**Kick-off: langoustine-tail gripper for the UR5 arms**

The robotics teaching lab needs a two-finger gripper whose fingers are jointed like a langoustine's tail, with overlapping segments and the tail fan as fingertip. Students will compare its joints with the animal's and use it to sort soft produce. We need ten a year. The lab's own workshop, with ordinary bench machines, builds and repairs them.

What it must do:

- Hold one object 15 to 70 mm across: 0.5 kg if it is round, 0.25 kg if it has flat sides. Mushrooms and tomatoes are typical.
- Bring the object to the middle, because the arm sets it down by coordinates.
- Open to at least 120 mm between the fingertips, and close in under 2 s.
- Keep its hold when the arm is stopped or the supply fails.
- Have life-size fingers, 75 to 95 mm along the curve.

What it must fit:

- The arm's face is ISO 9409-1-50-4-M6: 63 mm across, four M6 holes on a 50 mm circle, a 31.5 mm recess 6 mm deep and a 6 mm dowel hole. The arm's last link behind it is 75 mm across.
- The arm's next housings pass 44.8 mm behind that face. With the flange pointing straight down, the gripper must turn all the way round with at least 8 mm to spare.
- The socket on the front of the wrist stays free. A camera on that side must see the fingers against a clear background, so no drive housing may hang more than 15 mm below the flange face.
- Fingertips lie no more than 150 mm below the face.
- Everything we add weighs at most 450 g.
- Supply is 24 V from the arm's cabinet, 8 W at most, with a "close" signal in and a "gripped" signal out.

It works indoors, in the dry.

**Design reasoning**

## What the fingers have to do

Half a kilogram weighs 4.9 N. On a flat-sided object only friction carries it. On a round one the tips can hook underneath, so the last joints must bend furthest.

The animal gives the layout: a root, five moving segments and a fan, so six hinges a finger. Their spacing is 7.5, 10.5, 9.5, 9 and 12.5 mm. With 12 mm of root and a 24 mm fan, the finger is 85 mm long. From J1 at the root to J6 at the fan, the hinges turn 24, 25, 31, 33, 45 and 47 degrees.

## Choices that shape the gripper

| Question | Option | Outcome |
|---|---|---|
| How do twelve hinges move? | A servo at each | Loses: a micro servo is about 23 mm long, and the hinges are 7.5 to 12.5 mm apart |
| | One tendon a finger, one winch | Chosen: a segment that touches stops, and the rest curl on |
| What holds without supply? | Spur-geared motor | Loses: the line can drive it backwards |
| | Self-locking worm gear | Chosen: holds without current |
| How do the tendons meet? | One line sliding through a ring | Loses: equal pull, but the object can drift sideways |
| | Both hitched fast to the ring | Chosen: the fingers centre the object |
| Where does the winch go? | Under the adapter | Loses: motor and drum stand 41 mm high, against 15 allowed |
| | Behind the wrist, standing level with the flange face | Loses: 44.8 - 41 leaves under 4 mm of room, against 8 |
| | Behind the wrist, sunk 7 mm | Chosen: the top lies 34 mm up |

## A hinge that carries its own stops

At each hinge a rounded lip turns inside the neighbouring shell with 0.3 mm of play. A 2 mm stainless pin is pressed into the lip and runs in 2.1 mm holes in the neighbour's ears. Knobs on the ears lengthen the pin's bearing beyond the 1.2 mm wall.

The back plates butt when the finger is open. The side plates butt when J2 to J6 are shut. At J1, two lugs on the root's rib do that job. The corners between the stop faces of J1 to J4 are cut back by 1.2 mm so that they pass the next rim.

A 1 mm silicone cord along the back opens the finger. Each span is lashed at its own stretch, with J3 and J4 the slackest (1.3 and 1.2 times their length), so the middle curls first.

## How hard to pull

The set grip is 26 N in each tendon.

- J1: 26 N x 8.2 mm = 213 N mm. The pad lies about 60 mm away, so each fan presses with 3.5 N.
- J6: that force needs 3.5 x 16 = 56 N mm, and the tendon gives 26 x 3.7 = 96 N mm. The surplus hooks the fan inward.
- Friction: two rubber-faced fans at a coefficient of 0.7 carry 2 x 3.5 x 0.7 = 4.9 N. That is twice the weight of a 0.25 kg box, but leaves nothing over at 0.5 kg. Heavy objects must be round enough to hook under.

## From the ring to the motor

The two tendons load the ring with about 50 N. A doubled 0.6 mm line runs from it through two brass liners, turning about 115 degrees in all. At a friction of 0.11 this raises the pull to 50 x e^(0.11 x 2.0) = 62 N. The bronze sheave brings it to an estimated 68 N.

On a 6 mm drum radius that is 0.41 N m, against the motor's rated 0.55. The 19 mm stroke takes 181 degrees. The empty fans should meet after 14.5 mm, and line and frame should give 2.2 mm; both are estimates to test.

## Fitting the winch under the wrist

The hood starts 39 mm behind the tool axis, just clear of the last link's 37.5 mm radius. The motor hangs from the hood's 7.5 mm deck into a tray in the adapter's tongue, whose underside is 10 mm below the flange face. An outrigger to the left carries the sheave, tilted 41 degrees into the plane of the line's two runs.

The adapter takes the flange's screws in steel sleeves, so that their load does not crush the plastic. An aluminium stem carries the frame: a fork, a 144 mm crossbar and two pegs 64 degrees apart. Flats on the stem's head and foot stop it turning. Both its screws tighten metal on metal after squeezing the plastic by 0.05 mm.

## Pieces for ten a year

Ten sets justify no moulds, so shaped pieces are printed and the line's guides are turned.

| Pieces | Material | Process and what it asks |
|---|---|---|
| Adapter, frame, winch hood | PETG | Printed solid; layers run along tongue, fork and outrigger |
| Roots, segments, fans | PETG | Printed fine; holes drilled and reamed in jigs |
| Spigot, drum | Aluminium 6061-T6 | Turned |
| Stem | Aluminium 6061-T6 | Turned, flats milled, black anodised |
| Liners | Brass C360 | Turned, tumbled smooth |
| Sheave | Phosphor bronze | Turned, tumbled smooth |
| Pads | Natural rubber | Laser-cut from 1.5 mm sheet |
| Packings | Silicone | Cut from 12 x 2 mm tube |
| Driver board | FR4 | Two-layer circuit board; two connectors, four screws |

Bought: worm gear motor with encoder, connectors, pins, dowel, sleeves, eyelets, ring, beads, cord, line, ties and screws.

## Wiring and grip control

The cabinet's lead plugs into a screw-locked four-pole socket at the hood's rear and is tied to a lug beside it. A six-core lead joins motor and board inside the hood. No wire crosses a finger.

Winding stops at 0.21 A. The motor idles at 25 mA and should give about 2.2 N m an ampere above that: 0.185 x 2.2 = 0.41 N m. The bridge limits itself to 0.3 A, about 0.6 N m or 100 N of line. The controller must also switch off a stalled motor, which would heat the closed hood.

## Building and servicing

1. Fit sheave, board, motor and drum to the hood.
2. Press spigot and dowel into the adapter, screw on the stem, then the winch. Bolt this to the arm.
3. Build each finger from the root outward, pin by pin. Glue in the pads, lash the cord and thread the tendon.
4. Press the liners into the frame. Push the fingers onto the pegs and tie them. Fix the frame with its one screw.
5. Hitch the tendons and pull line to the ring, and knot the line on the drum with the fingers open.

A damaged finger comes off after cutting its tie and freeing its tendon. The frame's screw frees the whole hand, but the line stays attached until it is untied.

## Against the brief

| Target | Verdict |
|---|---|
| 0.5 kg round, 15 to 70 mm | To be tested; relies on hooking under |
| 0.25 kg flat-sided | To be tested; 4.9 N of friction reckoned against 2.5 N |
| Centres the object | To be tested |
| Opens 120 mm | Met: about 150 mm at the open stops |
| Closes in under 2 s | To be tested; 181 / 240 = 0.75 s at no-load speed |
| Holds without supply | To be tested on the bought worm gear |
| Finger 75 to 95 mm | Met: 85 mm |
| Flange fit | Met: M6 screws on the 50 mm circle, a 31.45 mm spigot 5.5 mm high for the 31.5 x 6 mm recess, and a 6 mm dowel |
| 8 mm under the housings | Met: 10.7 mm with the flange straight down |
| Socket free, clear background | Met: winch behind; its tray hangs 10 mm below the face, where 15 may |
| Tips within 150 mm | Met: 131 mm even if the finger hung plumb |
| 450 g | To be weighed; reckoned at about 400 g: motor 170, solid prints 145, the rest 85 |
| 24 V, 8 W, two signals | Signals have their poles on the socket, but the board's circuit and code aren't in the model yet; power to be tested, as 24 x 0.33 = 7.9 W leaves almost no margin. A shunt above 1.65 ohm would lower the draw |
| Ten a year in the lab's workshop | Met: printing, turning, milling and laser cutting; bare circuit boards and anodising are bought in |
| Indoors, in the dry | Met: the hood has gaps at drum and socket, but no water has to be kept out |

What these choices cost, and what stays open:

- The winch reaches 134 mm behind the tool axis, so a tilted wrist can strike it. The arm's safety set-up must keep wrist 2 within 3 degrees of square, or wrist 3 within 55 degrees of the winch pointing away from wrist 1. The lab has yet to say whether its tasks allow that.
- After a supply failure the object has to be pulled out by hand.
- Wet or greasy objects, and things pinched at the very tips, may slip. The load tests must show whether 15 mm objects do.
- The hinges have only tenths of a millimetre of play, so each needs a check for binding. J1's stop rib needs a test at 100 N of line pull.
- Motor torque varies, so the grip current is set with a spring balance.

design.py (build123d, millimetres) builds the pieces and their assembly, and ends with product, the parts list, where each made piece names the folder of its shop programs. Its other words: bodies: what moves as one, the first standing still; joins: how the copies of a body hold; joints: a tree, each at 0 in the pose drawn; holds_by: the pair that keeps a setting, or hand, or load; loose: taken away before the rest moves; flexible: thin and springy; stops: copies that meet at the end of a range; couples: gears, screws, belts and cables; cables: drawn only; order: each copy with the way it comes from, and how far; show: about six seconds of the product at work; stands: false if it is held, hung or bolted down; mounted: what a wall, door or bench holds; slack: loose by nature, but captive; prop: only held or worked on; part_of: the larger machine; in_place: wound, tied or threaded where it sits; carries: the load of its use; yearly: how many are made in a year; spec: the ratings, loads, sizes and flows of such a product; drives: what moves each axis; tools: tool points with their payload. Part 1 of 2:

FILE: design.py
"""Two-finger tendon gripper with langoustine-tail fingers, on the tool end of a UR5."""
import math

from build123d import *


# ---- The arm's tool end. Heights count up from the flange's face.
FLANGE_Z = 134.5
FLANGE_D, FLANGE_H = 63, 6.5  # ISO 9409-1-50-4-M6
BOLT_CIRCLE, BOLT_D, DOWEL_D, RECESS_D, RECESS_H = 50, 6, 6, 31.5, 6  # ISO 9409-1-50-4-M6
WRIST_D, WRIST_BEVEL = 75, 3
WRIST_H = 44  # the arm's last link; the housings of the UR5's wrists 1 and 2 pass at 44.8
BOLT_TAP, DOWEL_DEEP, SOCKET_TAP = 10, 6, 6
FLAT_DEEP, FLAT_H, SOCKET_Z, SOCKET_D = 3.8, 14, 33, 8  # M8 x 1 tool socket
EDGE, BREAK = 0.5, 0.3  # lead-in chamfers, and broken edges

# ---- Adapter, and the spigot that centres it
DISC_T, BOLT_L = 6, 12
BOLT_SINK_D, BOLT_SINK = 11, 2
SLEEVE_D, SLEEVE_BORE, SLEEVE_HEAD_D, SLEEVE_HEAD = 9, 6.4, 10.8, 0.8  # headed steel sleeves keep the screws from crushing the disc
DOWEL_L, KNURL = 10, 0.08  # how much a knurl or groove stands over its hole
SPIGOT_D, SPIGOT_H, PILOT_D = 31.45, 5.5, 10
M3, M3_CLEAR, M3_HEAD_D, M4, M5, M5_CLEAR, M5_SINK_D = 3, 3.4, 5.5, 4, 5, 5.5, 11.3

# ---- Stem. Its flatted head and foot are let into disc and fork, and both its screws tighten metal on metal
STEM_D, STEM_L, STEM_BLEND = 10, 19, 0.5
KEY_D, KEY_W, HEAD_H, FOOT_H, KEY_PLAY = 22, 11, 3, 2, 0.1
NIP = 0.05  # the plastic is squeezed so far before the metal meets
NECK_D, STEM_DRILL, HEAD_TAP, FOOT_TAP = 7.5, 4.2, 10, 12.5  # the neck passes through the fork
PILOT_L = DISC_T - HEAD_H - NIP

# ---- Frame: fork, crossbar and pegs. Heights count from the fork's top.
FORK_Z = FLANGE_Z - DISC_T - STEM_L
FORK_W, FORK_T, ARM_W, RISER_H = 40, 5, 10, 3.5
FORK_BULGE, FORK_BACK, FORK_CORNER = 4.5, 8, 2  # the fork behind the stem and before it, and the opening's corners
NECK_L = FORK_T - FOOT_H - NIP
FINGER_Y = -36  # the crossbar's front, and the plane in which the fingers curl
BAR_L, BAR_H, BAR_T, BAR_CORNER = 144, 5, 10, 1.5
APEX_DROP, PEG_D, PEG_L, PEG_LEAN = 11, 8.5, 21.7, 32
TANG, TANG_PLAY = (3.2, 7.4, 2.2), 0.1  # thick, wide, long: it keys the root against the tendon's twist
GUIDES = (((-1.5, -21, -10.5), 44, 26), ((-20.6, -14, -10), 70, 34))  # fairleads: the eye, its lean from plumb and its swing to the rear
GUIDE_W, GUIDE_T, GUIDE_REACH = 9.4, 3.5, 9
LINER_D, LINER_TIGHT, LINER_BORE, LINER_MOUTH, LINER_HEAD_D, LINER_HEAD = 5, 0.05, 2, 3.7, 6.5, 0.8

# ---- Fingers. Each segment lies along x from its own hinge, with its back toward +z.
WALL, PLAY, LAP, RELIEF = 1.2, 0.3, 2.5, 0.3
PITCH = (25.5, 7.5, 10.5, 9.5, 9, 12.5)  # apex to J1, J1 to J2 ... J5 to J6
BACK = (7.5, 7.5, 7, 6.4, 5.6, 4.8)  # height of the back over J1 to J6
HALF = (8.2, 8.3, 8.1, 7.3, 7.1, 6.1)  # half the width at J1 to J6
PIN_L = (18, 18, 18, 16, 16, 14)
KNOB_R, KNOB_TAPER = 1.7, 15  # the knob on each ear, in which the pin ends flush
HEEL_CUT, CUT_HEELS = 1.2, 4  # off the corner between the stop faces of J1 to J4, so that every heel passes its neighbour with 0.2 or more to spare
PIN_D, PIN_RUN, PIN_SLIP, PIN_BAND = 2, 2.1, 0.01, (2.5, 4.1)  # the knurled band, from the pin's end, bites in one cheek of the lip
OPEN = (-16, -8, 0, 2, -6, -14)  # bend of J1 to J6 where the back plates butt
SHUT = (8, 17, 31, 35, 39, 33)  # and where the side plates butt, or at J1 the ribs: the last two links hook under what they hold
LEFT, RIGHT = -1, 1
BEND = {LEFT: (-12, -4, 23, 24, 1, -2), RIGHT: (-4, -3, 18, 27, 6, -11)}
EYE = (8.3, 8.2, 7.3, 6.8, 6.2, 5.2, 3.7)  # tendon under the hinge line, root to fan
EYE_D, EYE_SINK_D, EYE_SINK, RIB_RIM, RIB_FROM, RIB_TO = 1.2, 1.7, 0.15, 1.6, 0.3, 3.3  # belly rib
MID_RIB_X, MID_RIB_T = 3.8, 2.2  # the second segment's rib
WEB_FROM, WEB_TO, WEB_GRIP = 1.4, 4.8, (1.6, 0.5, 0.3)  # a web across the neck ties lip and rib to the shell; how far it reaches into them at the sides, above and below
LIP = ((-1.2, 7), (-2.4, 2), (-2.4, -1.5), (0.2, -7))  # front edge of the lip that slides under the neighbour
BELLY = (None, 19, 18.5, 16.5, 14, 12, 9)  # depth at which the side plates would meet
PLATE_SWELL = 0.62  # the hollow is so much shallower, and the plates thicken toward their tips
# Side plates: depth at which the front edge starts to curve, a point on the curve, the tip, and the heel on the rim
PLATES = {1: (7.5, (0.6, -10.4), (9, -11.9), -10.7),
          2: (6.5, (6.9, -9.8), (12, -12), -11),
          3: (6.5, (8.4, -8.3), (11.2, -9.7), -9),
          4: (5, (8.1, -6.7), (10.8, -7.9), -7.3),
          5: (3.5, (8.1, -5.3), (10.8, -6.3), -4.4)}
LASH_X = (None, 4.1, 6, 6, 6, 6, 6)  # where the elastic is tied down
LASH_Y, LASH_HOLE, LASH_D = 1.1, 0.8, 0.5
ELASTIC_D, KNOT_D, PINCH, LINE_D = 1, 2.2, 0.8, 0.6
BEAD_D, BEAD_L = 3, 2.4

# Root segment, packing and tie; x counts from J1, so the apex lies at -PITCH[0]
ROOT_SECTION = (7.4, 8.3, 5.75)  # half width, height, depth under the tie
ROOT_LOBE = ((-12.5, 7.1, 7.4, 6), (-10.5, 7.5, 8.6, 6), (-8, 7.7, 9.1, 6), (-6.5, 7.7, 8.9, 6))
ROOT_RIB, ROOT_RIM = LAP + 0.1, 2.4  # the face at which the tendon leaves the finger lies so far before J1; its rim
EYELET_D, EYELET_SEAT, EYELET_BORE, EYELET_L, EYELET_HEAD_D, EYELET_HEAD = 2, 2.05, 1.4, 2.5, 3.2, 0.4  # DIN 7340 B, where the tendon turns toward the ring
STOP_LUG, STOP_LUG_AT = (3, 3, 2), (4.1, 7.8)  # J1's shut stops on the root's rib: long, wide, high; beside the eye and under the hinge line
SHOULDER_CUT = (6.4, 1.2)  # outside this half width and under this height, the root's shoulder stands clear of the second segment's side plates
ROOT_MOUTH = ((-12, 10), (-12, 3.8), (-8.8, 0), (-6.6, -2.8))
PACKING_D, PACKING_WALL, PACKING_L = 12, 2, 6
TIE_X, TIE_W, TIE_T, TIE_HEAD, TIE_HEAD_H = -4.8, 3, 1, 4.4, 3.4
TIE_TURN = {LEFT: 140, RIGHT: 225}  # where the head lies round the root, from +y toward the back
TIE_TAIL = {LEFT: 5, RIGHT: 1}

FAN_BASE, FAN_FLOOR, FAN_WAIST = 8.5, 5.2, (5.9, 4.6)
FAN_POCKET = 2.8  # half the width of the bead's pocket; the cheeks beside it carry the blades
BLADE_T, BLADE_CROWN, BLADE_HOLLOW = 1.6, 9, 11.5
TELSON = ((0, 2.6), (5, 3.6), (10.5, 4.1), (13.2, 3), (14, 0), (13.2, -3), (10.5, -4.1), (5, -3.6), (0, -2.6))
INNER_BLADE = ((0, 1.8), (6, 3.7), (11.5, 5.1), (14, 4.4), (16.4, 0.8), (18.6, -3), (17.8, -4.6), (12, -3.9), (6, -2.8), (0, -1.8))
OUTER_BLADE = ((0, 1.7), (6, 2.6), (13, 2.9), (17.4, 2.5), (18.8, 0.6), (16.8, -1.8), (12, -2.7), (6, -3), (2, -2.5), (0, -1.7))
# root of each blade (x, y, z), and its roll, rise and spread
FANS = {LEFT: (((5, 0, 4.2), 0, 16, 0), ((5, 4, 2.4), 62, 5, 8), ((4.8, 5.4, -1.8), 86, -5, 9)),
        RIGHT: (((5, 0, 4.2), 0, 0, 0), ((5.4, 3.7, 2.6), 42, -3, 12), ((4.8, 5.4, -0.9), 68, 3, 17))}
SUTURE_X, SUTURE_W, SUTURE_DEEP = 13, 0.7, 0.3  # the seam across each outer blade
LOBE_X, LOBE_L, LOBE_W, LOBE_H = 2.8, 5, 3.2, 0.6  # the lobe at its root
PAD_L, PAD_W, PAD_T, LEDGE_T = 13, 3.5, 1.5, 1.2  # rubber strips inside the outer blades grip as the soft natural fan does
PAD_AT = {LEFT: (9.5, 4.1, -4.3), RIGHT: (9.5, 4.8, -2.4)}  # where a strip starts on its ledge

# ---- Ring and pull line
RING_D, RING_WIRE = 3.8, 1
RING_START, RING_RUN = 4, 9.3  # from between the root eyes with the fingers open, and its run to the grasp
STROKE = 19  # the empty fans meet after 14.5, and line and frame give 2.2 under the full pull

# ---- Winch
HOOD_H = 34  # the top of the winch, which stays more than 10 under the arm's wrist housings
WINCH_X, DRUM_Y, MOTOR_Z = -11.5, 57, 19  # the motor's shaft, and the tops of its bosses
GEAR_W, GEAR_L, GEAR_H, GEAR_NOSE = 32, 46, 21.5, 15  # JGY-370; the shaft lies so far from the gearbox's end
BOSS_D, BOSS_H, BOSS_TAP, BOSS_GRID, BOSS_Y = 6, 3.5, 6, (18, 33), 7.5  # JGY-370
CAN_D, CAN_L, CAN_X, ENCODER_L = 24.4, 31, -3.5, 12  # JGY-370
SHAFT_D, SHAFT_SLIP, SHAFT_L, SHAFT_FLAT, SHAFT_FLAT_L = 6, 0.03, 14, 2.5, 12  # JGY-370
MOTOR_SCREW_L, MOTOR_GRIP = 16, 12
DRUM_R, DRUM_D, DRUM_L, DRUM_BORE, DRUM_LIP_D, DRUM_FLANGE, DRUM_GROOVE = 6, 16, 14.5, 13.5, 5, 1.2, 2.5
COLLAR_D, COLLAR_H = 9, 1.6  # round the shaft's end; the line's knot lies beside it, under the hood's top
ANCHOR_Z = DRUM_L - COLLAR_H
GROOVE_Z = ANCHOR_Z - DRUM_FLANGE - DRUM_GROOVE / 2
SET_Z, SET_L, ANCHOR_R, ANCHOR_D, ANCHOR_TURN = 4, 5, 6.5, 1.4, -120
HOOD_W, HOOD_FRONT, HOOD_REAR, HOOD_WALL, HOOD_CORNER = 40, 39, 134, 1.8, 3
DECK_T, DECK_REAR, TIP_R, WELL_PLAY, CHANNEL = 7.5, 86, 8, 0.4, (2.4, 5)  # the deck runs on to the left as the sheave's outrigger
HAUNCH = 14  # under the outrigger's root, at 45 degrees
POST_D, POST_SEAT, SEAT_PLAY = 9, 2, (0.1, 0.3, 0.3, 0.3)  # the seat that the line draws the motor against locates it, and the others have room
COLUMN_D, COLUMN_GRID, COLUMN_Y, TENON_D, TENON_SEAT_D, TENON_L = 8, (44, 44), 68, 5.5, 6.2, 1.5
HOOD_SCREW, HOOD_CLEAR, HOOD_PILOT, HOOD_SCREW_L = 3.5, 4.2, 2.8, 16
TONGUE_ROOT = (23, 20)  # where the tongue's right edge leaves the disc
TRAY_DEEP = (6.8, 8.4)  # the motor hangs down into a tray in the tongue: its depth under the gearbox and under the can
TRAY_PLAY, TRAY_WALL, TRAY_CORNER, FLOOR_T = 0.7, 1.5, 2.5, 1.6
SHEAVE_R, SHEAVE_D, SHEAVE_W, SHEAVE_GROOVE, SHEAVE_BORE, SHEAVE_PLAY = 3.4, 8, 3, 1.5, 3.1, 0.2
SHEAVE_TILT, AXLE_D, AXLE_L, AXLE_BAND, AXLE_SPOT_D = 41, 3, 8, (0.4, 2), 3.5
SHEAVE_AT = (-81.7, DRUM_Y + DRUM_R - SHEAVE_R * math.cos(math.radians(SHEAVE_TILT)), HOOD_H - DECK_T / 2)
BOARD_W, BOARD_L, BOARD_T, BOARD_HOLE, BOARD_Y, BOARD_Z = 35, 44, 1.6, 3.2, 109.5, 19.1
BOARD_HOLES = ((-14, -18.5), (14, -18.5), (-14, 8.5), (14, 8.5))
BOARD_POST_D, BOARD_PILOT, BOARD_SCREW_L = 6, 2.3, 9.5
INLET_AT, OUTLET_AT, OUTLET_OFF = (0, 14.3), (14, -6), -0.55  # middles of the sockets' pin rows on the board; the motor socket's body lies off its row
WINDOW, TIE_LUG, TIE_SLOT = (25, 12), (9, 4), (4, 1.6)  # room for the supply plug (MC 1,5/4-STF-3,5), and the lug to which its lead is tied

# ---- The mushroom in its grasp: half outlines (radius, height) from the cap's underside
MUSHROOM_AT, MUSHROOM_LEAN = (-9.5, FINGER_Y + 5, 16.5), 47
CAP = ((0, 29.5), (12, 27.3), (22, 20), (27.5, 10), (25.5, 3.2), (18, 0.2), (12, 0))
STALK = ((8.4, 3), (7.2, -6), (7.2, -14), (8, -19), (7.5, -21))
STALK_OFF, STALK_BEND = -2, -6


# ======== Shapes that the shell's segments share

def section(half, top, bottom):
    """A shell's outline across its length: half an ellipse above the hinge line, and half of another below."""
    turns = [math.radians(a) for a in range(-90, 270, 15)]
    points = [Vector(half * math.cos(t), (top if math.sin(t) > 0 else bottom) * math.sin(t)) for t in turns]
    return Face(Wire([Edge.make_spline(points, periodic=True, parameters=list(range(len(points) + 1)))]))


def hull(rows, ruled=False):
    """A body along x through rows of (x, half width, height, depth)."""
    return Solid.make_loft([(Plane.YZ.offset(x) * section(*sizes)).outer_wire() for x, *sizes in rows], ruled)


def grown(rows, by):
    return [(x, *(size + by for size in sizes)) for x, *sizes in rows]


def rim(bend, z):
    """The point at height z on the neighbour's rim, when the hinge is bent so far."""
    return (LAP - z * math.sin(math.radians(bend))) / math.cos(math.radians(bend)), z


def heel(j):
    """Where the faces for the open stop and the shut stop of hinge j meet."""
    return rim(OPEN[j], LAP * math.sin(math.radians(OPEN[j] + SHUT[j]) / 2) / math.cos(math.radians(SHUT[j] - OPEN[j]) / 2))


def waist(k):
    """Half width and height of segment k at its lashing."""
    return FAN_WAIST if k == 6 else ((HALF[k - 1] + HALF[k]) / 2 + 0.15, (BACK[k - 1] + BACK[k]) / 2 + (0.4 if k == 1 else 0.1))


def knuckle(j, eye, rib=(RIB_FROM, RIB_TO), rib_rim=RIB_RIM):
    """The rounded lip that turns inside the neighbour at hinge j, with the belly rib under it."""
    half, radius = HALF[j] - WALL - PLAY, BACK[j] - WALL - PLAY
    with BuildPart() as part:
        with BuildSketch():
            Ellipse(radius, half + 0.05)
            Rectangle(radius + 1, 2 * half, align=(Align.MAX, Align.CENTER), mode=Mode.INTERSECT)
        revolve(axis=Axis.Y)
        with BuildSketch(Plane.XZ):
            Polygon(*LIP, (rib[1], -7), (rib[1], -1.2), (7, -1.2), (7, 7), align=None)
        extrude(amount=10, both=True, mode=Mode.INTERSECT)
        with BuildSketch(Plane.YZ.offset(rib[0])):
            with Locations((0, -eye / 2 - 0.4)):
                Ellipse(half - 1.1, eye / 2 + rib_rim - 0.4)
        extrude(amount=rib[1] - rib[0])
    return part.part


def throat(j, eye):
    """The hollow in the lip: half width, height and depth."""
    half, radius = HALF[j] - WALL - PLAY, BACK[j] - WALL - PLAY
    top = radius * math.sin(math.acos(LAP / radius) + math.radians(OPEN[j])) - WALL
    return min(half - 1.8, half * math.sqrt(1 - (LAP / radius) ** 2) - WALL), top, min(eye - RIB_RIM - 0.2, radius - 1.7)


def plated(rows, outline, pads):
    """The body through the rows, cut to its side outline, with raised pads."""
    with BuildPart() as plate:
        add(hull(rows))
        extrude(outline, amount=12, both=True, mode=Mode.INTERSECT)
    with BuildPart() as relief:
        add(hull(grown(rows, RELIEF)))
        extrude(pads, amount=12, both=True, mode=Mode.INTERSECT)
    return plate.part + relief.part


def keel(start, stop, width):
    """A leaf-shaped ridge on a side plate."""
    middle = Vector(start).add(Vector(stop)) / 2
    across = (Vector(stop) - Vector(start)).normalized().rotate(Axis.Z, 90) * width
    return Face(Wire([Edge.make_three_point_arc(start, middle - across * 0.35, stop), Edge.make_three_point_arc(stop, middle + across * 0.65, start)]))


def knobs(j, x):
    """The two knobs on the ears of hinge j."""
    high = PIN_L[j] / 2 - HALF[j] + WALL
    with BuildPart() as part:
        with Locations(*[Pos(x, side * PIN_L[j] / 2, 0) * Rot(-90 * side, 0, 0) for side in (-1, 1)]):
            Cone(KNOB_R + high * math.tan(math.radians(KNOB_TAPER)), KNOB_R, high, align=(Align.CENTER, Align.CENTER, Align.MAX))
    return part.part


def pin_hole(x, d):
    return Solid.make_cylinder(d / 2, 24, Plane((x, -12, 0), z_dir=(0, 1, 0)))


def eye_hole(k, front=RIB_FROM, rear=RIB_TO, mouth=EYE_SINK_D):
    """The tendon's eye through a rib, countersunk on both faces, with the tool's way to it; mouth is the rear one's size."""
    bore, sink = EYE_D / 2, EYE_SINK_D / 2
    with BuildPart() as part:
        with BuildSketch(Plane.XY.offset(-EYE[k])):
            Polygon((-LAP, 0), (rear, 0), (rear, mouth / 2), (rear - EYE_SINK, bore), (front + EYE_SINK, bore), (front, sink), (-LAP, sink), align=None)
        revolve(axis=Axis((0, 0, -EYE[k]), (1, 0, 0)))
    return part.part


def lash_holes(k):
    return [Solid.make_cylinder(LASH_HOLE / 2, 4, Plane((LASH_X[k], y, waist(k)[1] - 2))) for y in (-LASH_Y, LASH_Y)]


def blade(outline, outer=False):
    """One leaf of the tail fan: cambered, thinner toward its edges, with a midrib. Its crown lies on the x axis."""
    length = max(x for x, _ in outline)
    with BuildPart() as part:
        with BuildSketch(Plane.YZ.offset(-1)):
            with Locations((0, -BLADE_CROWN)):
                Circle(BLADE_CROWN)
            with Locations((0, -BLADE_T - BLADE_HOLLOW)):
                Circle(BLADE_HOLLOW, mode=Mode.SUBTRACT)
        extrude(amount=length + 2)
        if outer:
            with BuildSketch(Plane.YZ.offset(SUTURE_X)):
                with Locations((0, -BLADE_CROWN)):
                    Circle(BLADE_CROWN + 1)
                    Circle(BLADE_CROWN - SUTURE_DEEP, mode=Mode.SUBTRACT)
            extrude(amount=SUTURE_W, mode=Mode.SUBTRACT)
            with BuildPart():
                with BuildSketch(Plane.XY.offset(-1)):
                    with Locations((LOBE_X, 0)):
                        Ellipse(LOBE_L / 2, LOBE_W / 2)
                extrude(amount=2)
                with Locations((LOBE_X, 0, LOBE_H - BLADE_CROWN)):
                    Sphere(BLADE_CROWN, rotation=(90, 0, 0), mode=Mode.INTERSECT)
        with BuildSketch():
            with BuildLine():
                Spline(*outline)
                Line(outline[-1], outline[0])
            make_face()
        extrude(amount=5, both=True, mode=Mode.INTERSECT)
        with Locations(Pos(3, 0, -0.5) * Rot(0, 90, 0)):
            Cone(0.95, 0.6, (SUTURE_X - 0.5 if outer else length - 3.5) - 3, align=(Align.CENTER, Align.CENTER, Align.MIN))
    return part.part


# ======== Fingers

def make_root_segment():
    """A saddle that the peg's tang keys and the tie lashes down; its lip turns inside the second segment."""
    floor = PEG_L - PITCH[0]
    with BuildPart() as part:
        add(hull(ROOT_LOBE))
        extrude(Plane.YZ.offset(ROOT_LOBE[-1][0]) * section(*ROOT_SECTION), amount=-LAP - ROOT_LOBE[-1][0], dir=(1, 0, 0))
        with BuildSketch(Plane.XZ) as side:
            Polygon(*ROOT_MOUTH, (0, ROOT_MOUTH[-1][1]), (0, ROOT_MOUTH[0][1]), align=None)
            fillet(side.vertices().filter_by_position(Axis.Y, 0, 5), 3)
        extrude(amount=10, both=True, mode=Mode.INTERSECT)
        with BuildSketch(Plane.YZ.offset(-LAP)):
            with Locations((0, SHOULDER_CUT[1])):
                Rectangle(2 * HALF[0], ROOT_SECTION[2], align=(Align.CENTER, Align.MAX))
                Rectangle(2 * SHOULDER_CUT[0], ROOT_SECTION[2], align=(Align.CENTER, Align.MAX), mode=Mode.SUBTRACT)
        extrude(amount=-PLAY, mode=Mode.SUBTRACT)
        add(knuckle(0, EYE[0], (-RIB_FROM, ROOT_RIB), ROOT_RIM), rotation=(0, 0, 180))
        with Locations(*[Rot(0, SHUT[0], 0) * Pos(MID_RIB_X - MID_RIB_T / 2, hand * STOP_LUG_AT[0], -STOP_LUG_AT[1]) for hand in (-1, 1)]):  # the ends of the second segment's rib butt on these
            Box(*STOP_LUG, align=(Align.MAX, Align.CENTER, Align.CENTER))
        with BuildSketch(Plane.YZ.offset(floor)):
            Circle(PACKING_D / 2)
        extrude(amount=-PACKING_L - PLAY, mode=Mode.SUBTRACT)
        with BuildSketch(Plane.YZ.offset(floor)):  # beyond the packing the lobe lies on the peg itself
            Circle(PEG_D / 2 + TANG_PLAY)
        extrude(amount=-12, mode=Mode.SUBTRACT)
        with Locations(Pos(ROOT_MOUTH[0][0], 0, 0) * Rot(0, 90, 0)):  # lead-in for the peg
            Cone(PEG_D / 2 + TANG_PLAY + EDGE, PEG_D / 2, 2 * EDGE, align=(Align.CENTER, Align.CENTER, Align.MIN), mode=Mode.SUBTRACT)
        with BuildSketch(Plane.YZ):  # slot for the tang; the floor round it is the peg's stop
            Rectangle(TANG[1] + 2 * TANG_PLAY, TANG[0] + 2 * TANG_PLAY)
        extrude(amount=5, both=True, mode=Mode.SUBTRACT)
        with Locations((TIE_X - TIE_W / 2, 0, ROOT_SECTION[1] - PINCH)):  # groove for the elastic, and a wider one in which its knot lies against the tie
            Box(2 * TIE_W + 2.6, ELASTIC_D + 0.2, 3, align=(Align.CENTER, Align.CENTER, Align.MIN), mode=Mode.SUBTRACT)
            Box(8, KNOT_D + 0.2, 3, align=(Align.MAX, Align.CENTER, Align.MIN), mode=Mode.SUBTRACT)
        with Locations(Pos(-ROOT_RIB, 0, -EYE[0]) * Rot(0, -90, 0)):
            Hole(EYELET_SEAT / 2, ROOT_RIB + 1)
        add(pin_hole(0, PIN_D), mode=Mode.SUBTRACT)
    return part.part


def make_segment_2():
    """The broad segment, which overlaps both its neighbours."""
    length, end, deep = PITCH[1], PITCH[1] + LAP, BELLY[1]
    knee, bulge, tip, foot = PLATES[1]
    rows = [(-3, HALF[0] - 0.1, BACK[0] - 0.1, deep), (0, HALF[0], BACK[0], deep), (LASH_X[1], *waist(1), deep), (length, HALF[1], BACK[1], deep), (end + 0.5, HALF[1] - 0.1, BACK[1] - 0.1, deep)]
    front = [(-x, -z) for x, z in (rim(OPEN[0], -10), heel(0), rim(SHUT[0], knee))]
    with BuildSketch(Plane.XZ) as outline:
        with BuildLine():
            Polyline((end, foot), (end, 10), *front)
            TangentArc(front[-1], bulge, tangent=(math.sin(math.radians(SHUT[0])), -math.cos(math.radians(SHUT[0]))))
            SagittaArc(bulge, tip, -0.3)
            Line(tip, (end, foot))
        make_face()
        chamfer(outline.vertices().sort_by_distance((*front[1], 0))[0], HEEL_CUT)
    with BuildSketch(Plane.XZ) as pads:
        with Locations((LASH_X[1] - 0.6, 1.7)):
            RectangleRounded(3, 10, 1.4, align=(Align.MAX, Align.MIN))
        with Locations((LASH_X[1] + 0.6, 1.7)):
            RectangleRounded(4, 10, 1.9, align=(Align.MIN, Align.MIN))
        add([keel((length - 0.4, -1.9), (tip[0] - 0.6, tip[1] + 1.3), 1.8), keel((0.9, -1.9), (1.8, -10), 1.6)])
    with BuildPart() as part:
        add([plated(rows, outline.sketch, pads.sketch), knobs(0, 0), knobs(1, length)])
        with BuildPart(mode=Mode.SUBTRACT):
            add(hull(grown(rows, -WALL), ruled=True))
            with Locations((MID_RIB_X, 0, -EYE[1])):
                Box(MID_RIB_T, 20, 2 * RIB_RIM - 0.4, mode=Mode.SUBTRACT)
        add([pin_hole(0, PIN_RUN), pin_hole(length, PIN_RUN), eye_hole(1, MID_RIB_X - MID_RIB_T / 2, MID_RIB_X + MID_RIB_T / 2), *lash_holes(1)], mode=Mode.SUBTRACT)
    return part.part


def segment(k):
    """Segments 3 to 6 (k = 2 to 5): lip, arched back plate and two pointed side plates."""
    j, length, end, deep = k - 1, PITCH[k], PITCH[k] + LAP, BELLY[k]
    knee, bulge, tip, foot = PLATES[k]
    rows = [(1.5, HALF[j] - 0.9, BACK[j] - 0.9, deep), (3.5, HALF[j] - 0.3, BACK[j] - 0.35, deep), (LASH_X[k], *waist(k), deep), (length, HALF[k], BACK[k], deep), (end + 0.5, HALF[k] - 0.1, BACK[k] - 0.1, deep)]
    room = [(-3, *throat(j, EYE[k])), (3.9, *throat(j, EYE[k])), *grown([(*row[:3], PLATE_SWELL * deep + WALL) for row in ((LASH_X[k] - 0.5, *waist(k)), *rows[3:])], -WALL)]
    with BuildSketch(Plane.XZ) as outline:
        with BuildLine():
            Polyline(tip, (end, foot), (end, 10), rim(OPEN[j], 10), heel(j), rim(SHUT[j], -knee))
            ThreePointArc(rim(SHUT[j], -knee), bulge, tip)
        make_face()
        if j < CUT_HEELS:
            chamfer(outline.vertices().sort_by_distance((*heel(j), 0))[0], HEEL_CUT)
    with BuildSketch(Plane.XZ) as pads:
        with Locations((LASH_X[k] - 0.6, 0.9)):
            RectangleRounded(1.4, 10, 0.6, align=(Align.MAX, Align.MIN))
        with Locations((LASH_X[k] + 0.6, 1.7)):
            RectangleRounded(end - LASH_X[k] - 1.9, 10, 1.6, align=(Align.MIN, Align.MIN))
        add(keel((min(length - 2.4, 7.4), -1.2), (tip[0] - 0.5, tip[1] + 1.8), 1.5))
    with BuildPart() as part:
        add([plated(rows, outline.sketch, pads.sketch), knobs(k, length)])
        add(knuckle(j, EYE[k]))
        add(hull(room, ruled=True), mode=Mode.SUBTRACT)
        extrude(Plane.YZ.offset(RIB_TO) * section(room[0][1] + 0.6, 0.8, deep - WALL), amount=end, dir=(1, 0, 0), mode=Mode.SUBTRACT)  # the belly is open behind the rib
        extrude(Plane.YZ.offset(WEB_FROM) * section(*(size + grip for size, grip in zip(throat(j, EYE[k]), WEB_GRIP))), amount=WEB_TO - WEB_FROM, dir=(1, 0, 0))
        add([pin_hole(0, PIN_D), pin_hole(length, PIN_RUN), eye_hole(k), *lash_holes(k)], mode=Mode.SUBTRACT)
    return part.part


def make_segment_3():
    return segment(2)


def make_segment_4():
    return segment(3)


def make_segment_5():
    return segment(4)


def make_segment_6():
    return segment(5)


def pad_places(side):
    """The middles of a fan's two ledges, with z toward what it holds."""
    x, y, z = PAD_AT[side]
    return [Pos(x, hand * y, z) * Rot(0, 0, hand * FANS[side][2][3]) * Pos(PAD_L / 2, 0, 0) * Rot(180, 0, 0) for hand in (1, -1)]


def fan(side):
    """The fingertip: a short base on the last hinge, and five overlapping blades."""
    deep = BELLY[6]
    rows = [(1.5, HALF[5] - 0.9, BACK[5] - 0.9, deep), (3.5, HALF[5] - 0.3, BACK[5] - 0.35, deep), (LASH_X[6], *FAN_WAIST, deep), (FAN_BASE + 0.5, FAN_WAIST[0] - 0.3, FAN_WAIST[1] - 0.3, deep)]
    room = grown([(FAN_FLOOR, 4.6, 2.8, deep), (LASH_X[6] - 0.5, *FAN_WAIST, deep), (LASH_X[6] + 0.8, *FAN_WAIST, deep), (FAN_BASE + 1, 4.2, 3.2, deep)], -WALL)
    telson, *sides = [Pos(*at) * Rot(0, 0, spread) * Rot(0, -rise, 0) * Rot(-roll, 0, 0) for at, roll, rise, spread in FANS[side]]
    with BuildPart() as half:
        for place, outline in zip(sides, (INNER_BLADE, OUTER_BLADE)):
            add(place * blade([(x, -y) for x, y in outline], outline is OUTER_BLADE))
        split(bisect_by=Plane.XY.offset(PAD_AT[side][2]))
        with BuildSketch(Plane(pad_places(side)[0])):
            SlotOverall(PAD_L, PAD_W)
        extrude(amount=-LEDGE_T)
        split(bisect_by=Plane(Rot(0, 90 - SHUT[5], 0)).offset(LAP + 0.1))
    with BuildPart() as part:
        add(hull(rows))
        with BuildSketch(Plane.XZ):
            with BuildLine():
                Polyline((FAN_BASE, 0), (FAN_BASE - 1.5, 8), rim(OPEN[5], 8), heel(5), rim(SHUT[5], -3.6))
                SagittaArc(rim(SHUT[5], -3.6), (FAN_BASE, 0), -1.3)
            make_face()
        extrude(amount=12, both=True, mode=Mode.INTERSECT)
        add([knuckle(5, EYE[6], (RIB_FROM, FAN_FLOOR)), telson * blade(TELSON), half.part, half.part.mirror(Plane.XZ)])
        with BuildPart(mode=Mode.SUBTRACT):
            add(hull(room, ruled=True))
            Box(3 * FAN_BASE, 2 * FAN_POCKET, 2 * deep, mode=Mode.INTERSECT)
        add([pin_hole(0, PIN_D), eye_hole(6, rear=FAN_FLOOR, mouth=EYE_D), *lash_holes(6)], mode=Mode.SUBTRACT)
    return part.part


def make_left_fan():
    return fan(LEFT)


def make_right_fan():
    return fan(RIGHT)


def make_pad():
    with BuildPart() as part:
        with BuildSketch():
            SlotOverall(PAD_L, PAD_W)
        extrude(amount=PAD_T)
    return part.part


def make_eyelet():
    """z = 0 is the underside of its rolled head."""
    bore, shank, head = EYELET_BORE / 2, EYELET_D / 2, EYELET_HEAD_D / 2
    with BuildPart() as part:
        with BuildSketch(Plane.XZ) as profile:
            Polygon((bore, -EYELET_L), (shank, -EYELET_L), (shank, 0), (head, 0), (head, EYELET_HEAD), (bore, EYELET_HEAD), align=None)
            fillet(profile.vertices().group_by(Axis.Y)[-1], EYELET_HEAD - 0.05)
        revolve(axis=Axis.Z)
    return part.part


def make_packing():
    """Silicone tube 12 x 2, stretched over the peg."""
    with BuildPart() as part:
        with BuildSketch():
            Circle(PACKING_D / 2)
            Circle(PACKING_D / 2 - PACKING_WALL, mode=Mode.SUBTRACT)
        extrude(amount=PACKING_L)
    return part.part


def cable_tie(side):
    """Drawn tight round root and packing, with its tail clipped."""
    half, top, bottom = ROOT_SECTION
    turn = math.radians(TIE_TURN[side])
    high = top if math.sin(turn) > 0 else bottom
    normal = math.degrees(math.atan2(math.sin(turn) / high, math.cos(turn) / half))
    with BuildPart() as part:
        extrude(Plane.YZ * section(half + TIE_T, top + TIE_T, bottom + TIE_T), amount=TIE_W / 2, both=True)
        with Locations(Pos(0, half * math.cos(turn), high * math.sin(turn)) * Rot(normal - 90, 0, 0) * Pos(0, 0, 0.15)):
            Box(TIE_HEAD, TIE_HEAD, TIE_HEAD_H, align=(Align.CENTER, Align.CENTER, Align.MIN))
            Box(TIE_W, TIE_T, TIE_HEAD_H + TIE_TAIL[side], align=(Align.CENTER, Align.CENTER, Align.MIN))
        extrude(Plane.YZ * section(*ROOT_SECTION), amount=TIE_W, both=True, mode=Mode.SUBTRACT)
    return part.part


def make_left_tie():
    return cable_tie(LEFT)


def make_right_tie():
    return cable_tie(RIGHT)


def make_lashing():
    """A loop of line through the back plate and round the elastic, with its knot; z = 0 is the plate's outside."""
    low, high = -WALL - 0.2 - LASH_D / 2, RELIEF + ELASTIC_D + LASH_D / 2
    with BuildPart() as part:
        with BuildSketch(Plane.YZ):
            with Locations((0, (low + high) / 2)):
                RectangleRounded(2 * LASH_Y + LASH_D, high - low + LASH_D, 0.7)
                RectangleRounded(2 * LASH_Y - LASH_D, high - low - LASH_D, 0.2, mode=Mode.SUBTRACT)
        extrude(amount=LASH_D / 2, both=True)
        chamfer(part.edges().filter_by(lambda e: abs(e.center().X) > 0.1), 0.14)
        with Locations((0.3, LASH_Y + 0.1, high - 0.35), (-0.4, -LASH_Y - 0.1, high - 0.35)):
            Sphere(0.75)
    return part.part


def make_knot():
    with BuildPart() as part:
        Sphere(KNOT_D / 2)
    return part.part


def make_bead():
    with BuildPart() as part:
        Cylinder(BEAD_D / 2, BEAD_L, align=(Align.CENTER, Align.CENTER, Align.MIN))
        fillet(part.edges().filter_by(GeomType.CIRCLE), BREAK)
        Hole(0.4)
    return part.part


def make_ring():
    with BuildPart() as part:
        Torus(RING_D / 2, RING_WIRE / 2)
    return part.part


# ======== Base

def guide_places():
    """The middles of the fairleads, with z the way the line is drawn."""
    return [Pos(*at) * Rot(0, 0, -swing) * Rot(0, -lean, 0) for at, lean, swing in GUIDES]


def liner_places():
    """Each liner goes in from the side that drill and punch can reach: the inner from below, the outer from the left."""
    inner, outer = guide_places()
    return inner * Pos(0, 0, -GUIDE_T / 2), outer * Rot(180, 0, 0) * Pos(0, 0, -GUIDE_T / 2)


def key_outline(play):
    """The stem's head or foot: a round with two flats."""
    with BuildSketch() as outline:
        Circle(KEY_D / 2 + play)
        Rectangle(2 * KEY_D, KEY_W + 2 * play, mode=Mode.INTERSECT)
    return outline.sketch


def make_frame():
    """Fork, crossbar and the two finger pegs in one piece."""
    with BuildPart() as part:
        with BuildSketch():
            with BuildLine():
                Polyline((-FORK_W / 2, ARM_W / 2), (-FORK_W / 2, FINGER_Y), (FORK_W / 2, FINGER_Y), (FORK_W / 2, ARM_W / 2))
                ThreePointArc((FORK_W / 2, ARM_W / 2), (0, ARM_W / 2 + FORK_BULGE), (-FORK_W / 2, ARM_W / 2))
            make_face()
            with Locations((0, -FORK_BACK)):
                RectangleRounded(FORK_W - 2 * ARM_W, -FINGER_Y, FORK_CORNER, align=(Align.CENTER, Align.MAX), mode=Mode.SUBTRACT)
        extrude(amount=-FORK_T)
        extrude(key_outline(KEY_PLAY), amount=-FOOT_H, mode=Mode.SUBTRACT)
        chamfer(part.faces().sort_by(Axis.Z)[-1].edges(), BREAK)
        with Locations((0, 0, -FOOT_H)):
            CounterSinkHole(NECK_D / 2, NECK_D / 2 + BREAK, FORK_T, 90)
        with BuildSketch(Plane.XZ.offset(-FINGER_Y)):
            with Locations((0, -FORK_T)):
                Rectangle(FORK_W, RISER_H, align=(Align.CENTER, Align.MAX))
            with Locations((0, -FORK_T - RISER_H)):
                RectangleRounded(BAR_L, BAR_H, BAR_CORNER, align=(Align.CENTER, Align.MAX))
        extrude(amount=-BAR_T)
        with BuildPart(mode=Mode.PRIVATE) as peg:
            Cylinder(PEG_D / 2, PEG_L, align=(Align.CENTER, Align.CENTER, Align.MIN))
            chamfer(peg.faces().sort_by(Axis.Z)[-1].edges(), BREAK / 2)
            with Locations((0, 0, PEG_L)):
                Box(*TANG, align=(Align.CENTER, Align.CENTER, Align.MIN))
            chamfer(peg.faces().sort_by(Axis.Z)[-1].edges(), BREAK)
        with Locations(*[Pos(0, FINGER_Y, -APEX_DROP) * Rot(0, side * (180 - PEG_LEAN), 0) * Rot(0, 0, 90 - 90 * side) for side in (LEFT, RIGHT)]):
            add(peg.part)
        for place, turn in zip(guide_places(), (-90, 0)):  # the inner fairlead stands on the bar's back, the outer hangs under the left arm
            with BuildPart():
                with BuildSketch(Plane(place * Rot(0, 0, turn))):
                    Circle(GUIDE_W / 2)
                    Rectangle(GUIDE_REACH, GUIDE_W, align=(Align.MIN, Align.CENTER))
                    Circle(LINER_D / 2, mode=Mode.SUBTRACT)
                extrude(amount=GUIDE_T / 2, both=True)
                split(bisect_by=Plane.XY.offset(1 - FORK_T), keep=Keep.BOTTOM)
    return part.part


def make_stem():
    """z = 0 is level with the fork's top."""
    key, neck, bore, low, top = KEY_D / 2, (NECK_D - KEY_PLAY) / 2, STEM_DRILL / 2, -FOOT_H - NECK_L, STEM_L + HEAD_H
    with BuildPart() as part:
        with BuildSketch(Plane.XZ) as profile:
            Polygon((bore, low), (neck - BREAK, low), (neck, low + BREAK), (neck, -FOOT_H), (key - BREAK, -FOOT_H), (key, BREAK - FOOT_H), (key, 0), (STEM_D / 2, 0),
                    (STEM_D / 2, STEM_L), (key, STEM_L), (key, top - BREAK), (key - BREAK, top), (bore, top), align=None)
            fillet(profile.vertices().filter_by_position(Axis.X, STEM_D / 2, STEM_D / 2 + 0.1), STEM_BLEND)
        revolve(axis=Axis.Z)
        Box(2 * KEY_D, KEY_W, 3 * top, mode=Mode.INTERSECT)
        for z, deep in ((top, HEAD_TAP), (low, FOOT_TAP)):
            with Locations((0, 0, z)):
                Cylinder(M5 / 2, 2 * deep, mode=Mode.SUBTRACT)
    return part.part


def make_liner():
    """Polished brass eyelet for the pull line, with a knurled shank; z = 0 is the underside of its head."""
    with BuildPart() as part:
        with BuildSketch(Plane.XZ):
            mouth, shank, head = LINER_MOUTH / 2, (LINER_D + LINER_TIGHT) / 2, LINER_HEAD_D / 2
            with BuildLine():
                Polyline((mouth, -LINER_HEAD), (head, -LINER_HEAD), (head, 0), (shank, 0), (shank, GUIDE_T - 0.3), (shank - 0.3, GUIDE_T), (mouth, GUIDE_T))
                ThreePointArc((mouth, GUIDE_T), (LINER_BORE / 2, (GUIDE_T - LINER_HEAD) / 2), (mouth, -LINER_HEAD))
            make_face()
        revolve(axis=Axis.Z)
    return part.part


def bolt_places():
    return PolarLocations(BOLT_CIRCLE / 2, 4, 45)


def corners(grid, x, y):
    """The corners of a rectangle about x, y."""
    return [Pos(x + across * grid[0] / 2, y + along * grid[1] / 2) for across in (-1, 1) for along in (-1, 1)]


def column_places():
    return corners(COLUMN_GRID, WINCH_X, COLUMN_Y)


def tray(wall=0, floor=0):
    """The room for the motor in the adapter's tongue or, with wall and floor, the tray round it."""
    rear = DRUM_Y - GEAR_NOSE + GEAR_L + CAN_L + ENCODER_L
    with BuildPart() as part:
        for length, deep in zip((GEAR_L + CAN_L + ENCODER_L, CAN_L + ENCODER_L), TRAY_DEEP):
            with BuildSketch():
                with Locations((WINCH_X, rear - length / 2)):
                    RectangleRounded(GEAR_W + 2 * (TRAY_PLAY + wall), length + 2 * (TRAY_PLAY + wall), TRAY_CORNER + wall)
            extrude(amount=-deep - floor)
    return part.part


def make_adapter():
    """The disc, with the tongue that carries the winch; z = 0 bears on the tool flange."""
    left, right = (WINCH_X + hand * (COLUMN_GRID[0] + COLUMN_D) / 2 for hand in (-1, 1))
    front, rear = COLUMN_Y - COLUMN_GRID[1] / 2, COLUMN_Y + (COLUMN_GRID[1] + COLUMN_D) / 2
    with BuildPart() as part:
        Cylinder(FLANGE_D / 2, DISC_T, align=(Align.CENTER, Align.CENTER, Align.MAX))
        chamfer(part.edges().filter_by(GeomType.CIRCLE), BREAK)
        with BuildSketch() as tongue:  # behind the wrist
            Polygon((1 - FLANGE_D / 2, 0), TONGUE_ROOT, (right, front), (right, rear), (left, rear), (left, front), align=None)
            fillet(tongue.vertices().group_by(Axis.Y)[-1], COLUMN_D / 2)
            add(hood_outline())
        extrude(amount=-DISC_T)
        extrude(Plane.XY.offset(-DISC_T) * key_outline(KEY_PLAY), amount=HEAD_H, mode=Mode.SUBTRACT)
        chamfer(part.faces().sort_by(Axis.Z)[0].inner_wires()[0].edges(), BREAK)
        add(tray(TRAY_WALL, FLOOR_T))
        add(tray(), mode=Mode.SUBTRACT)
        chamfer(part.faces().sort_by(Axis.Z)[-1].inner_wires()[0].edges(), BREAK)
        CounterSinkHole(PILOT_D / 2, PILOT_D / 2 + BREAK, DISC_T, 90)
        with Locations((0, -BOLT_CIRCLE / 2)):
            CounterSinkHole(DOWEL_D / 2, DOWEL_D / 2 + BREAK, DISC_T, 90)
        with Locations(Pos(0, 0, -DISC_T) * Rot(180, 0, 0)), bolt_places():
            CounterBoreHole(SLEEVE_D / 2 + 0.1, BOLT_SINK_D / 2, BOLT_SINK + SLEEVE_HEAD, DISC_T)
        with Locations(*column_places()):
            CounterBoreHole(HOOD_CLEAR / 2, TENON_SEAT_D / 2, TENON_L + PLAY, DISC_T)
    return part.part


def make_spigot():
    # Centres the adapter in the flange's recess, and seats the screw that draws the stem up; its pilot is knurled
    pilot = (PILOT_D + KNURL) / 2
    with BuildPart() as part:
        with BuildSketch(Plane.XZ):
            Polygon((0, -PILOT_L), (pilot - EDGE, -PILOT_L), (pilot, EDGE - PILOT_L), (pilot, 0), (SPIGOT_D / 2, 0), (SPIGOT_D / 2, SPIGOT_H - EDGE), (SPIGOT_D / 2 - EDGE, SPIGOT_H), (0, SPIGOT_H), align=None)
        revolve(axis=Axis.Z)
        with Locations((0, 0, SPIGOT_H)):
            CounterSinkHole(M5_CLEAR / 2, M5_SINK_D / 2, SPIGOT_H + PILOT_L, 90)
    return part.part


def make_tool_flange():
    flange, barrel, recess = FLANGE_D / 2, WRIST_D / 2, RECESS_D / 2
    with BuildPart() as part:
        with BuildSketch(Plane.XZ):
            Polygon((0, RECESS_H), (recess, RECESS_H), (recess, EDGE), (recess + EDGE, 0), (flange - EDGE, 0), (flange, EDGE), (flange, FLANGE_H), (barrel - WRIST_BEVEL, FLANGE_H),
                    (barrel, FLANGE_H + WRIST_BEVEL), (barrel, WRIST_H), (0, WRIST_H), align=None)
        revolve(axis=Axis.Z)
        with BuildSketch(Plane.YZ):
            floor, out = FLAT_DEEP - barrel, FLAT_DEEP + 1
            Polygon((floor, SOCKET_Z - FLAT_H / 2), (floor, SOCKET_Z + FLAT_H / 2), (floor - out, SOCKET_Z + FLAT_H / 2 + out), (floor - out, SOCKET_Z - FLAT_H / 2 - out), align=None)
        extrude(amount=barrel, both=True, mode=Mode.SUBTRACT)
        with Locations(Pos(0, FLAT_DEEP - barrel, SOCKET_Z) * Rot(90, 0, 0)):
            Hole(SOCKET_D / 2, SOCKET_TAP)
        with bolt_places():
            Hole(BOLT_D / 2, BOLT_TAP)
        with Locations(Pos(0, -BOLT_CIRCLE / 2) * Rot(180, 0, 0)):
            CounterSinkHole(DOWEL_D / 2 + 0.01, DOWEL_D / 2 + BREAK, DOWEL_DEEP, 90)
    return part.part


def make_socket_cap():
    with BuildPart() as part:
        Cylinder(5.2, 7, align=(Align.CENTER, Align.CENTER, Align.MIN))
        fillet(part.faces().sort_by(Axis.Z)[-1].edges(), 2.5)
        Cylinder(5.8, 1.5, align=(Align.CENTER, Align.CENTER, Align.MIN))
        Cylinder(SOCKET_D / 2, 5, align=(Align.CENTER, Align.CENTER, Align.MAX))
    return part.part


# ======== Winch

def boss_places():
    """The motor's four bosses, from its shaft."""
    return corners(BOSS_GRID, 0, BOSS_Y)


def hood_outline(inset=0):
    with BuildSketch() as outline:
        with Locations((WINCH_X, (HOOD_FRONT + HOOD_REAR) / 2)):
            RectangleRounded(HOOD_W - 2 * inset, HOOD_REAR - HOOD_FRONT - 2 * inset, HOOD_CORNER - inset)
    return outline.sketch


def sheave_place():
    """The sheave lies in the plane of the line's two runs."""
    return Pos(*SHEAVE_AT) * Rot(SHEAVE_TILT, 0, 0)

def make_winch_hood():
    """Motor and board hang under its deck and lid, and its outrigger carries the sheave; z = 0 stands on the adapter's tongue."""
    deck, lid, shaft = HOOD_H - DECK_T, HOOD_H - HOOD_WALL, Pos(WINCH_X, DRUM_Y)
    tip_x, tip_y, _ = SHEAVE_AT
    root_x, rear = WINCH_X - HOOD_W / 2 + HOOD_CORNER, column_places()[1].position
    with BuildPart() as part:
        with BuildSketch():
            add(hood_outline())
            with Locations(*column_places()):
                Circle(COLUMN_D / 2)
        extrude(amount=HOOD_H)
        with BuildPart():
            with BuildSketch() as outrigger:
                Polygon((root_x, HOOD_FRONT), (root_x, rear.Y), rear, (tip_x - TIP_R, tip_y + TIP_R), (tip_x - TIP_R, tip_y - TIP_R), align=None)
                fillet(outrigger.vertices().group_by(Axis.X)[0], TIP_R - 2)
            extrude(amount=HOOD_H)
            with BuildSketch(Plane.XZ):
                Polygon((root_x, deck - HAUNCH), (root_x, HOOD_H), (tip_x - 2 * TIP_R, HOOD_H), (tip_x - 2 * TIP_R, deck), (root_x - HAUNCH, deck), align=None)
            extrude(amount=-HOOD_REAR, mode=Mode.INTERSECT)
        with BuildSketch(Plane.XY.offset(deck)):  # lug for the supply lead's tie, which stays under the hood's top
            with Locations((WINCH_X - HOOD_W / 2, HOOD_REAR - TIE_LUG[0])):
                RectangleRounded(2 * TIE_LUG[1], TIE_LUG[0], 1.5)
                Rectangle(*TIE_SLOT[::-1], align=(Align.MAX, Align.CENTER), mode=Mode.SUBTRACT)
        extrude(amount=lid - deck)
        extrude(hood_outline(HOOD_WALL), amount=deck, mode=Mode.SUBTRACT)
        with BuildSketch():
            add(hood_outline(HOOD_WALL))
            with Locations((WINCH_X, DECK_REAR)):
                Rectangle(HOOD_W, HOOD_REAR, align=(Align.CENTER, Align.MAX), mode=Mode.SUBTRACT)
        extrude(amount=lid, mode=Mode.SUBTRACT)
        with BuildSketch():  # tenons locate it on the tongue
            with Locations(*column_places()):
                Circle(TENON_D / 2)
        extrude(amount=-TENON_L)
        chamfer(part.edges().group_by(Axis.Z)[0], BREAK)
        with Locations(*column_places()):
            Hole(HOOD_PILOT / 2, HOOD_SCREW_L - DISC_T + 2)
        with BuildSketch(Plane.XY.offset(deck)):  # posts, whose seats take the motor's bosses
            with Locations(shaft), Locations(*boss_places()):
                Circle(POST_D / 2)
        extrude(amount=MOTOR_Z - POST_SEAT - deck)
        for place, play in zip(boss_places(), SEAT_PLAY):
            with Locations(shaft * place * Pos(0, 0, MOTOR_Z - POST_SEAT) * Rot(180, 0, 0)):
                CounterSinkHole(BOSS_D / 2 + play, BOSS_D / 2 + EDGE, POST_SEAT, 90)
            with Locations(shaft * place * Pos(0, 0, HOOD_H)):
                CounterBoreHole(M3_CLEAR / 2, M3_HEAD_D / 2 + BREAK, HOOD_H - MOTOR_Z - MOTOR_GRIP, HOOD_H - MOTOR_Z)
        with Locations(shaft * Pos(0, 0, HOOD_H)):  # the well round the drum keeps a slack line in its groove
            CounterSinkHole(DRUM_D / 2 + WELL_PLAY, DRUM_D / 2 + WELL_PLAY + EDGE, HOOD_H, 90)
        with Locations(shaft * Pos(HOOD_W / 2, 0, MOTOR_Z + SHAFT_L - DRUM_BORE + SET_Z) * Rot(0, 90, 0)):  # way in for the drum's set screw
            Hole(M5 / 2, HOOD_WALL + 1)
        with Locations((WINCH_X, DRUM_Y + DRUM_R, HOOD_H)):
            Box(WINCH_X - tip_x - SHEAVE_D / 2 - SHEAVE_PLAY, *CHANNEL, align=(Align.MAX, Align.CENTER, Align.MAX), mode=Mode.SUBTRACT)
        with Locations(sheave_place()):
            Box(SHEAVE_D + 2 * SHEAVE_PLAY, 3 * DECK_T, SHEAVE_W + 2 * SHEAVE_PLAY, mode=Mode.SUBTRACT)
            with Locations((0, 0, AXLE_L)):
                CounterBoreHole(AXLE_D / 2, AXLE_SPOT_D / 2, AXLE_L / 2, 2 * AXLE_L)
        with BuildSketch(Plane((WINCH_X, BOARD_Y, lid))):
            with Locations(*BOARD_HOLES):
                Circle(BOARD_POST_D / 2)
                Circle(BOARD_PILOT / 2, mode=Mode.SUBTRACT)
        extrude(amount=BOARD_Z + BOARD_T - lid)
        with Locations((WINCH_X + INLET_AT[0], HOOD_REAR, BOARD_Z + BOARD_T - EDGE)):
            Box(WINDOW[0], 2 * HOOD_WALL + 1, WINDOW[1], align=(Align.CENTER, Align.CENTER, Align.MIN), mode=Mode.SUBTRACT)
    return part.part


def make_driver_board():
    with BuildPart() as part:
        with BuildSketch():
            RectangleRounded(BOARD_W, BOARD_L, 1.5)
            with Locations(*BOARD_HOLES):
                Circle(BOARD_HOLE / 2, mode=Mode.SUBTRACT)
        extrude(amount=BOARD_T)
    return part.part


def make_supply_socket():
    """Phoenix MC 1,5/4-GF-3,5, with a threaded flange at each end; its origin is the middle of the pin row on the board, and its mouth faces +y."""
    with BuildPart() as part:
        with Locations((0, -1.2, 0)):
            Box(24.3, 9.2, 7.25, align=(Align.CENTER, Align.MIN, Align.MIN))
        with Locations((0, 1.5, 0.9)):
            Box(14, 7, 5.4, align=(Align.CENTER, Align.MIN, Align.MIN), mode=Mode.SUBTRACT)
        with Locations((0, 1.5, 3.2)), GridLocations(3.5, 0, 4, 1):
            Box(0.8, 5, 0.8, align=(Align.CENTER, Align.MIN, Align.MIN))
        with Locations(Pos(0, 8, 3.6) * Rot(-90, 0, 0)), GridLocations(19.1, 0, 2, 1):
            Hole(1, 5)
    return part.part


def make_motor_socket():
    """JST B6B-PH-K; its origin is the middle of the pin row on the board, the row lies along y, and its mouth faces +z."""
    with BuildPart() as part:
        with Locations((OUTLET_OFF, 0, 0)):
            Box(4.5, 13.9, 6, align=(Align.CENTER, Align.CENTER, Align.MIN))
        with Locations((OUTLET_OFF, 0, 1.2)):
            Box(3.4, 12.8, 5, align=(Align.CENTER, Align.CENTER, Align.MIN), mode=Mode.SUBTRACT)
    return part.part


def make_motor_plug():
    """JST PHR-6, in the socket's frame."""
    with BuildPart() as part:
        with Locations((OUTLET_OFF, 0, 1.2)):
            Box(3.4, 12.86, 6, align=(Align.CENTER, Align.CENTER, Align.MIN))
        with Locations((OUTLET_OFF, 0, 7.2)):
            Box(4.5, 13.8, 0.8, align=(Align.CENTER, Align.CENTER, Align.MIN))
    return part.part


def make_motor_case():
    """Worm gearbox, motor and encoder; its origin is on the shaft, level with the tops of the bosses."""
    end = Pos(CAN_X, GEAR_L - GEAR_NOSE, -BOSS_H - GEAR_H / 2) * Rot(-90, 0, 0)
    with BuildPart() as part:
        with BuildSketch(Plane.XY.offset(-BOSS_H)):
            with Locations((0, -GEAR_NOSE)):
                RectangleRounded(GEAR_W, GEAR_L, 2, align=(Align.CENTER, Align.MIN))
        extrude(amount=-GEAR_H)
        with Locations(*boss_places()):
            Cylinder(BOSS_D / 2, BOSS_H, align=(Align.CENTER, Align.CENTER, Align.MAX))
            Hole(M3 / 2, BOSS_TAP)
        with Locations((0, 0, -1)):
            Cylinder(SHAFT_D - 1, BOSS_H, align=(Align.CENTER, Align.CENTER, Align.MAX))
        Hole(SHAFT_D / 2 + 0.01, GEAR_H)
        with Locations(end):
            Cylinder(CAN_D / 2, CAN_L, align=(Align.CENTER, Align.CENTER, Align.MIN))
            Cylinder(CAN_D / 2 - 1, CAN_L + ENCODER_L, align=(Align.CENTER, Align.CENTER, Align.MIN))
    return part.part


def make_motor_shaft():
    with BuildPart() as part:
        with Locations((0, 0, SHAFT_L)):
            Cylinder((SHAFT_D - SHAFT_SLIP) / 2, SHAFT_L + GEAR_H - 0.05, align=(Align.CENTER, Align.CENTER, Align.MAX))
        chamfer(part.faces().sort_by(Axis.Z)[-1].edges(), BREAK)
        with Locations((SHAFT_FLAT, 0, SHAFT_L)):
            Box(SHAFT_D, SHAFT_D, SHAFT_FLAT_L, align=(Align.MIN, Align.CENTER, Align.MAX), mode=Mode.SUBTRACT)
    return part.part


def make_drum():
    """Its lip rests on the shaft's end, and a set screw bears on the shaft's flat; z = 0 faces the motor."""
    barrel, rim_r, collar, bore, lip = DRUM_R - LINE_D / 2, DRUM_D / 2, COLLAR_D / 2, SHAFT_D / 2, DRUM_LIP_D / 2
    low, high = GROOVE_Z - DRUM_GROOVE / 2, GROOVE_Z + DRUM_GROOVE / 2
    with BuildPart() as part:
        with BuildSketch(Plane.XZ):
            Polygon((bore + EDGE, 0), (rim_r - EDGE, 0), (rim_r, EDGE), (rim_r, low), (barrel, low), (barrel, high), (rim_r, high), (rim_r, ANCHOR_Z),
                    (collar, ANCHOR_Z), (collar, DRUM_L), (lip, DRUM_L), (lip, DRUM_BORE), (bore, DRUM_BORE), (bore, EDGE), align=None)
        revolve(axis=Axis.Z)
        with Locations(Pos(rim_r, 0, SET_Z) * Rot(0, 90, 0)):
            Hole(M4 / 2, rim_r)
        with Locations(Rot(0, 0, ANCHOR_TURN) * Pos(ANCHOR_R, 0, ANCHOR_Z)):
            Hole(ANCHOR_D / 2, DRUM_FLANGE)
    return part.part


def make_sheave():
    with BuildPart() as part:
        Cylinder(SHEAVE_D / 2, SHEAVE_W)
        Cylinder(SHEAVE_D / 2, SHEAVE_GROOVE, mode=Mode.SUBTRACT)
        Cylinder(SHEAVE_R - LINE_D / 2, SHEAVE_GROOVE)
        Hole(SHEAVE_BORE / 2)
    return part.part


# ======== Standard parts

def cap_screw(d, length, head_d, key):
    with BuildPart() as part:
        Cylinder(head_d / 2, d, align=(Align.CENTER, Align.CENTER, Align.MIN))
        chamfer(part.faces().sort_by(Axis.Z)[-1].edges(), d / 12)
        Cylinder(d / 2, length, align=(Align.CENTER, Align.CENTER, Align.MAX))
        with BuildSketch(Plane.XY.offset(d)):
            RegularPolygon(key / 2, 6, major_radius=False)
        extrude(amount=-0.55 * d, mode=Mode.SUBTRACT)
    return part.part


def sunk_screw(d, length, key):
    """ISO 10642."""
    with BuildPart() as part:
        Cone(d / 2, 1.12 * d, 0.62 * d, align=(Align.CENTER, Align.CENTER, Align.MAX))
        Cylinder(d / 2, length, align=(Align.CENTER, Align.CENTER, Align.MAX))
        with BuildSketch():
            RegularPolygon(key / 2, 6, major_radius=False)
        extrude(amount=-0.4 * d, mode=Mode.SUBTRACT)
    return part.part


def pan_screw(d, length, head_d, head_h):
    with BuildPart() as part:
        Cylinder(head_d / 2, head_h, align=(Align.CENTER, Align.CENTER, Align.MIN))
        fillet(part.faces().sort_by(Axis.Z)[-1].edges(), head_h / 2)
        Cylinder(d / 2, length, align=(Align.CENTER, Align.CENTER, Align.MAX))
        with Locations((0, 0, head_h)), PolarLocations(0, 2, angular_range=180):
            Box(d, d / 4, head_h, mode=Mode.SUBTRACT)
    return part.part


def knurled_pin(d, length, band):
    with BuildPart() as part:
        Cylinder((d - PIN_SLIP) / 2, length, align=(Align.CENTER, Align.CENTER, Align.MIN))
        chamfer(part.edges().filter_by(GeomType.CIRCLE), d / 10)
        with Locations((0, 0, length - band[0])):
            Cylinder((d + KNURL) / 2, band[1] - band[0], align=(Align.CENTER, Align.CENTER, Align.MAX))
    return part.part


def button_screw(d, length, head_d, key, flange_d=0):
    """ISO 7380; part 2 has a flange."""
    high, edge = 0.55 * d, d / 5 if flange_d else 0.5
    with BuildPart() as part:
        with BuildSketch(Plane.XZ):
            with BuildLine():
                Polyline((0.4 * d, high), (0, high), (0, -length), (d / 2, -length), (d / 2, 0), (head_d / 2, 0), (head_d / 2, edge))
                RadiusArc((head_d / 2, edge), (0.4 * d, high), -0.93 * d)
            make_face()
        revolve(axis=Axis.Z)
        if flange_d:
            Cylinder(flange_d / 2, edge, align=(Align.CENTER, Align.CENTER, Align.MIN))
        with BuildSketch(Plane.XY.offset(high)):
            RegularPolygon(key / 2, 6, major_radius=False)
        extrude(amount=-0.35 * d, mode=Mode.SUBTRACT)
    return part.part


def make_set_screw():
    """ISO 4026 M4."""
    with BuildPart() as part:
        Cylinder(M4 / 2, SET_L, align=(Align.CENTER, Align.CENTER, Align.MAX))
        chamfer(part.faces().sort_by(Axis.Z)[0].edges(), 0.75)
        with BuildSketch():
            RegularPolygon(1, 6, major_radius=False)
        extrude(amount=-2.5, mode=Mode.SUBTRACT)
    return part.part


def make_sleeve():
    with BuildPart() as part:
        Cylinder(SLEEVE_HEAD_D / 2, SLEEVE_HEAD, align=(Align.CENTER, Align.CENTER, Align.MIN))
        Cylinder(SLEEVE_D / 2, DISC_T - BOLT_SINK, align=(Align.CENTER, Align.CENTER, Align.MIN))
        Hole(SLEEVE_BORE / 2)
    return part.part


# ======== What it holds

def make_mushroom_cap():
    with BuildPart() as part:
        with BuildSketch(Plane.XZ):
            with BuildLine():
                Spline(*CAP, tangents=((1, 0), (-1, 0)))
                Polyline(CAP[-1], (0, 0), CAP[0])
            make_face()
        revolve(axis=Axis.Z)
    return part.part


def make_mushroom_stalk():
    with BuildPart() as part:
        with BuildSketch(Plane.XZ):
            with BuildLine():
                Spline(*STALK)
                Polyline(STALK[-1], (0, STALK[-1][1]), (0, STALK[0][1]), STALK[0])
            make_face()
        revolve(axis=Axis.Z)
        split(bisect_by=Plane(STALK_PLACE.inverse() * MUSHROOM), keep=Keep.BOTTOM)
        split(bisect_by=Plane(STALK_PLACE.inverse()))
    return part.part
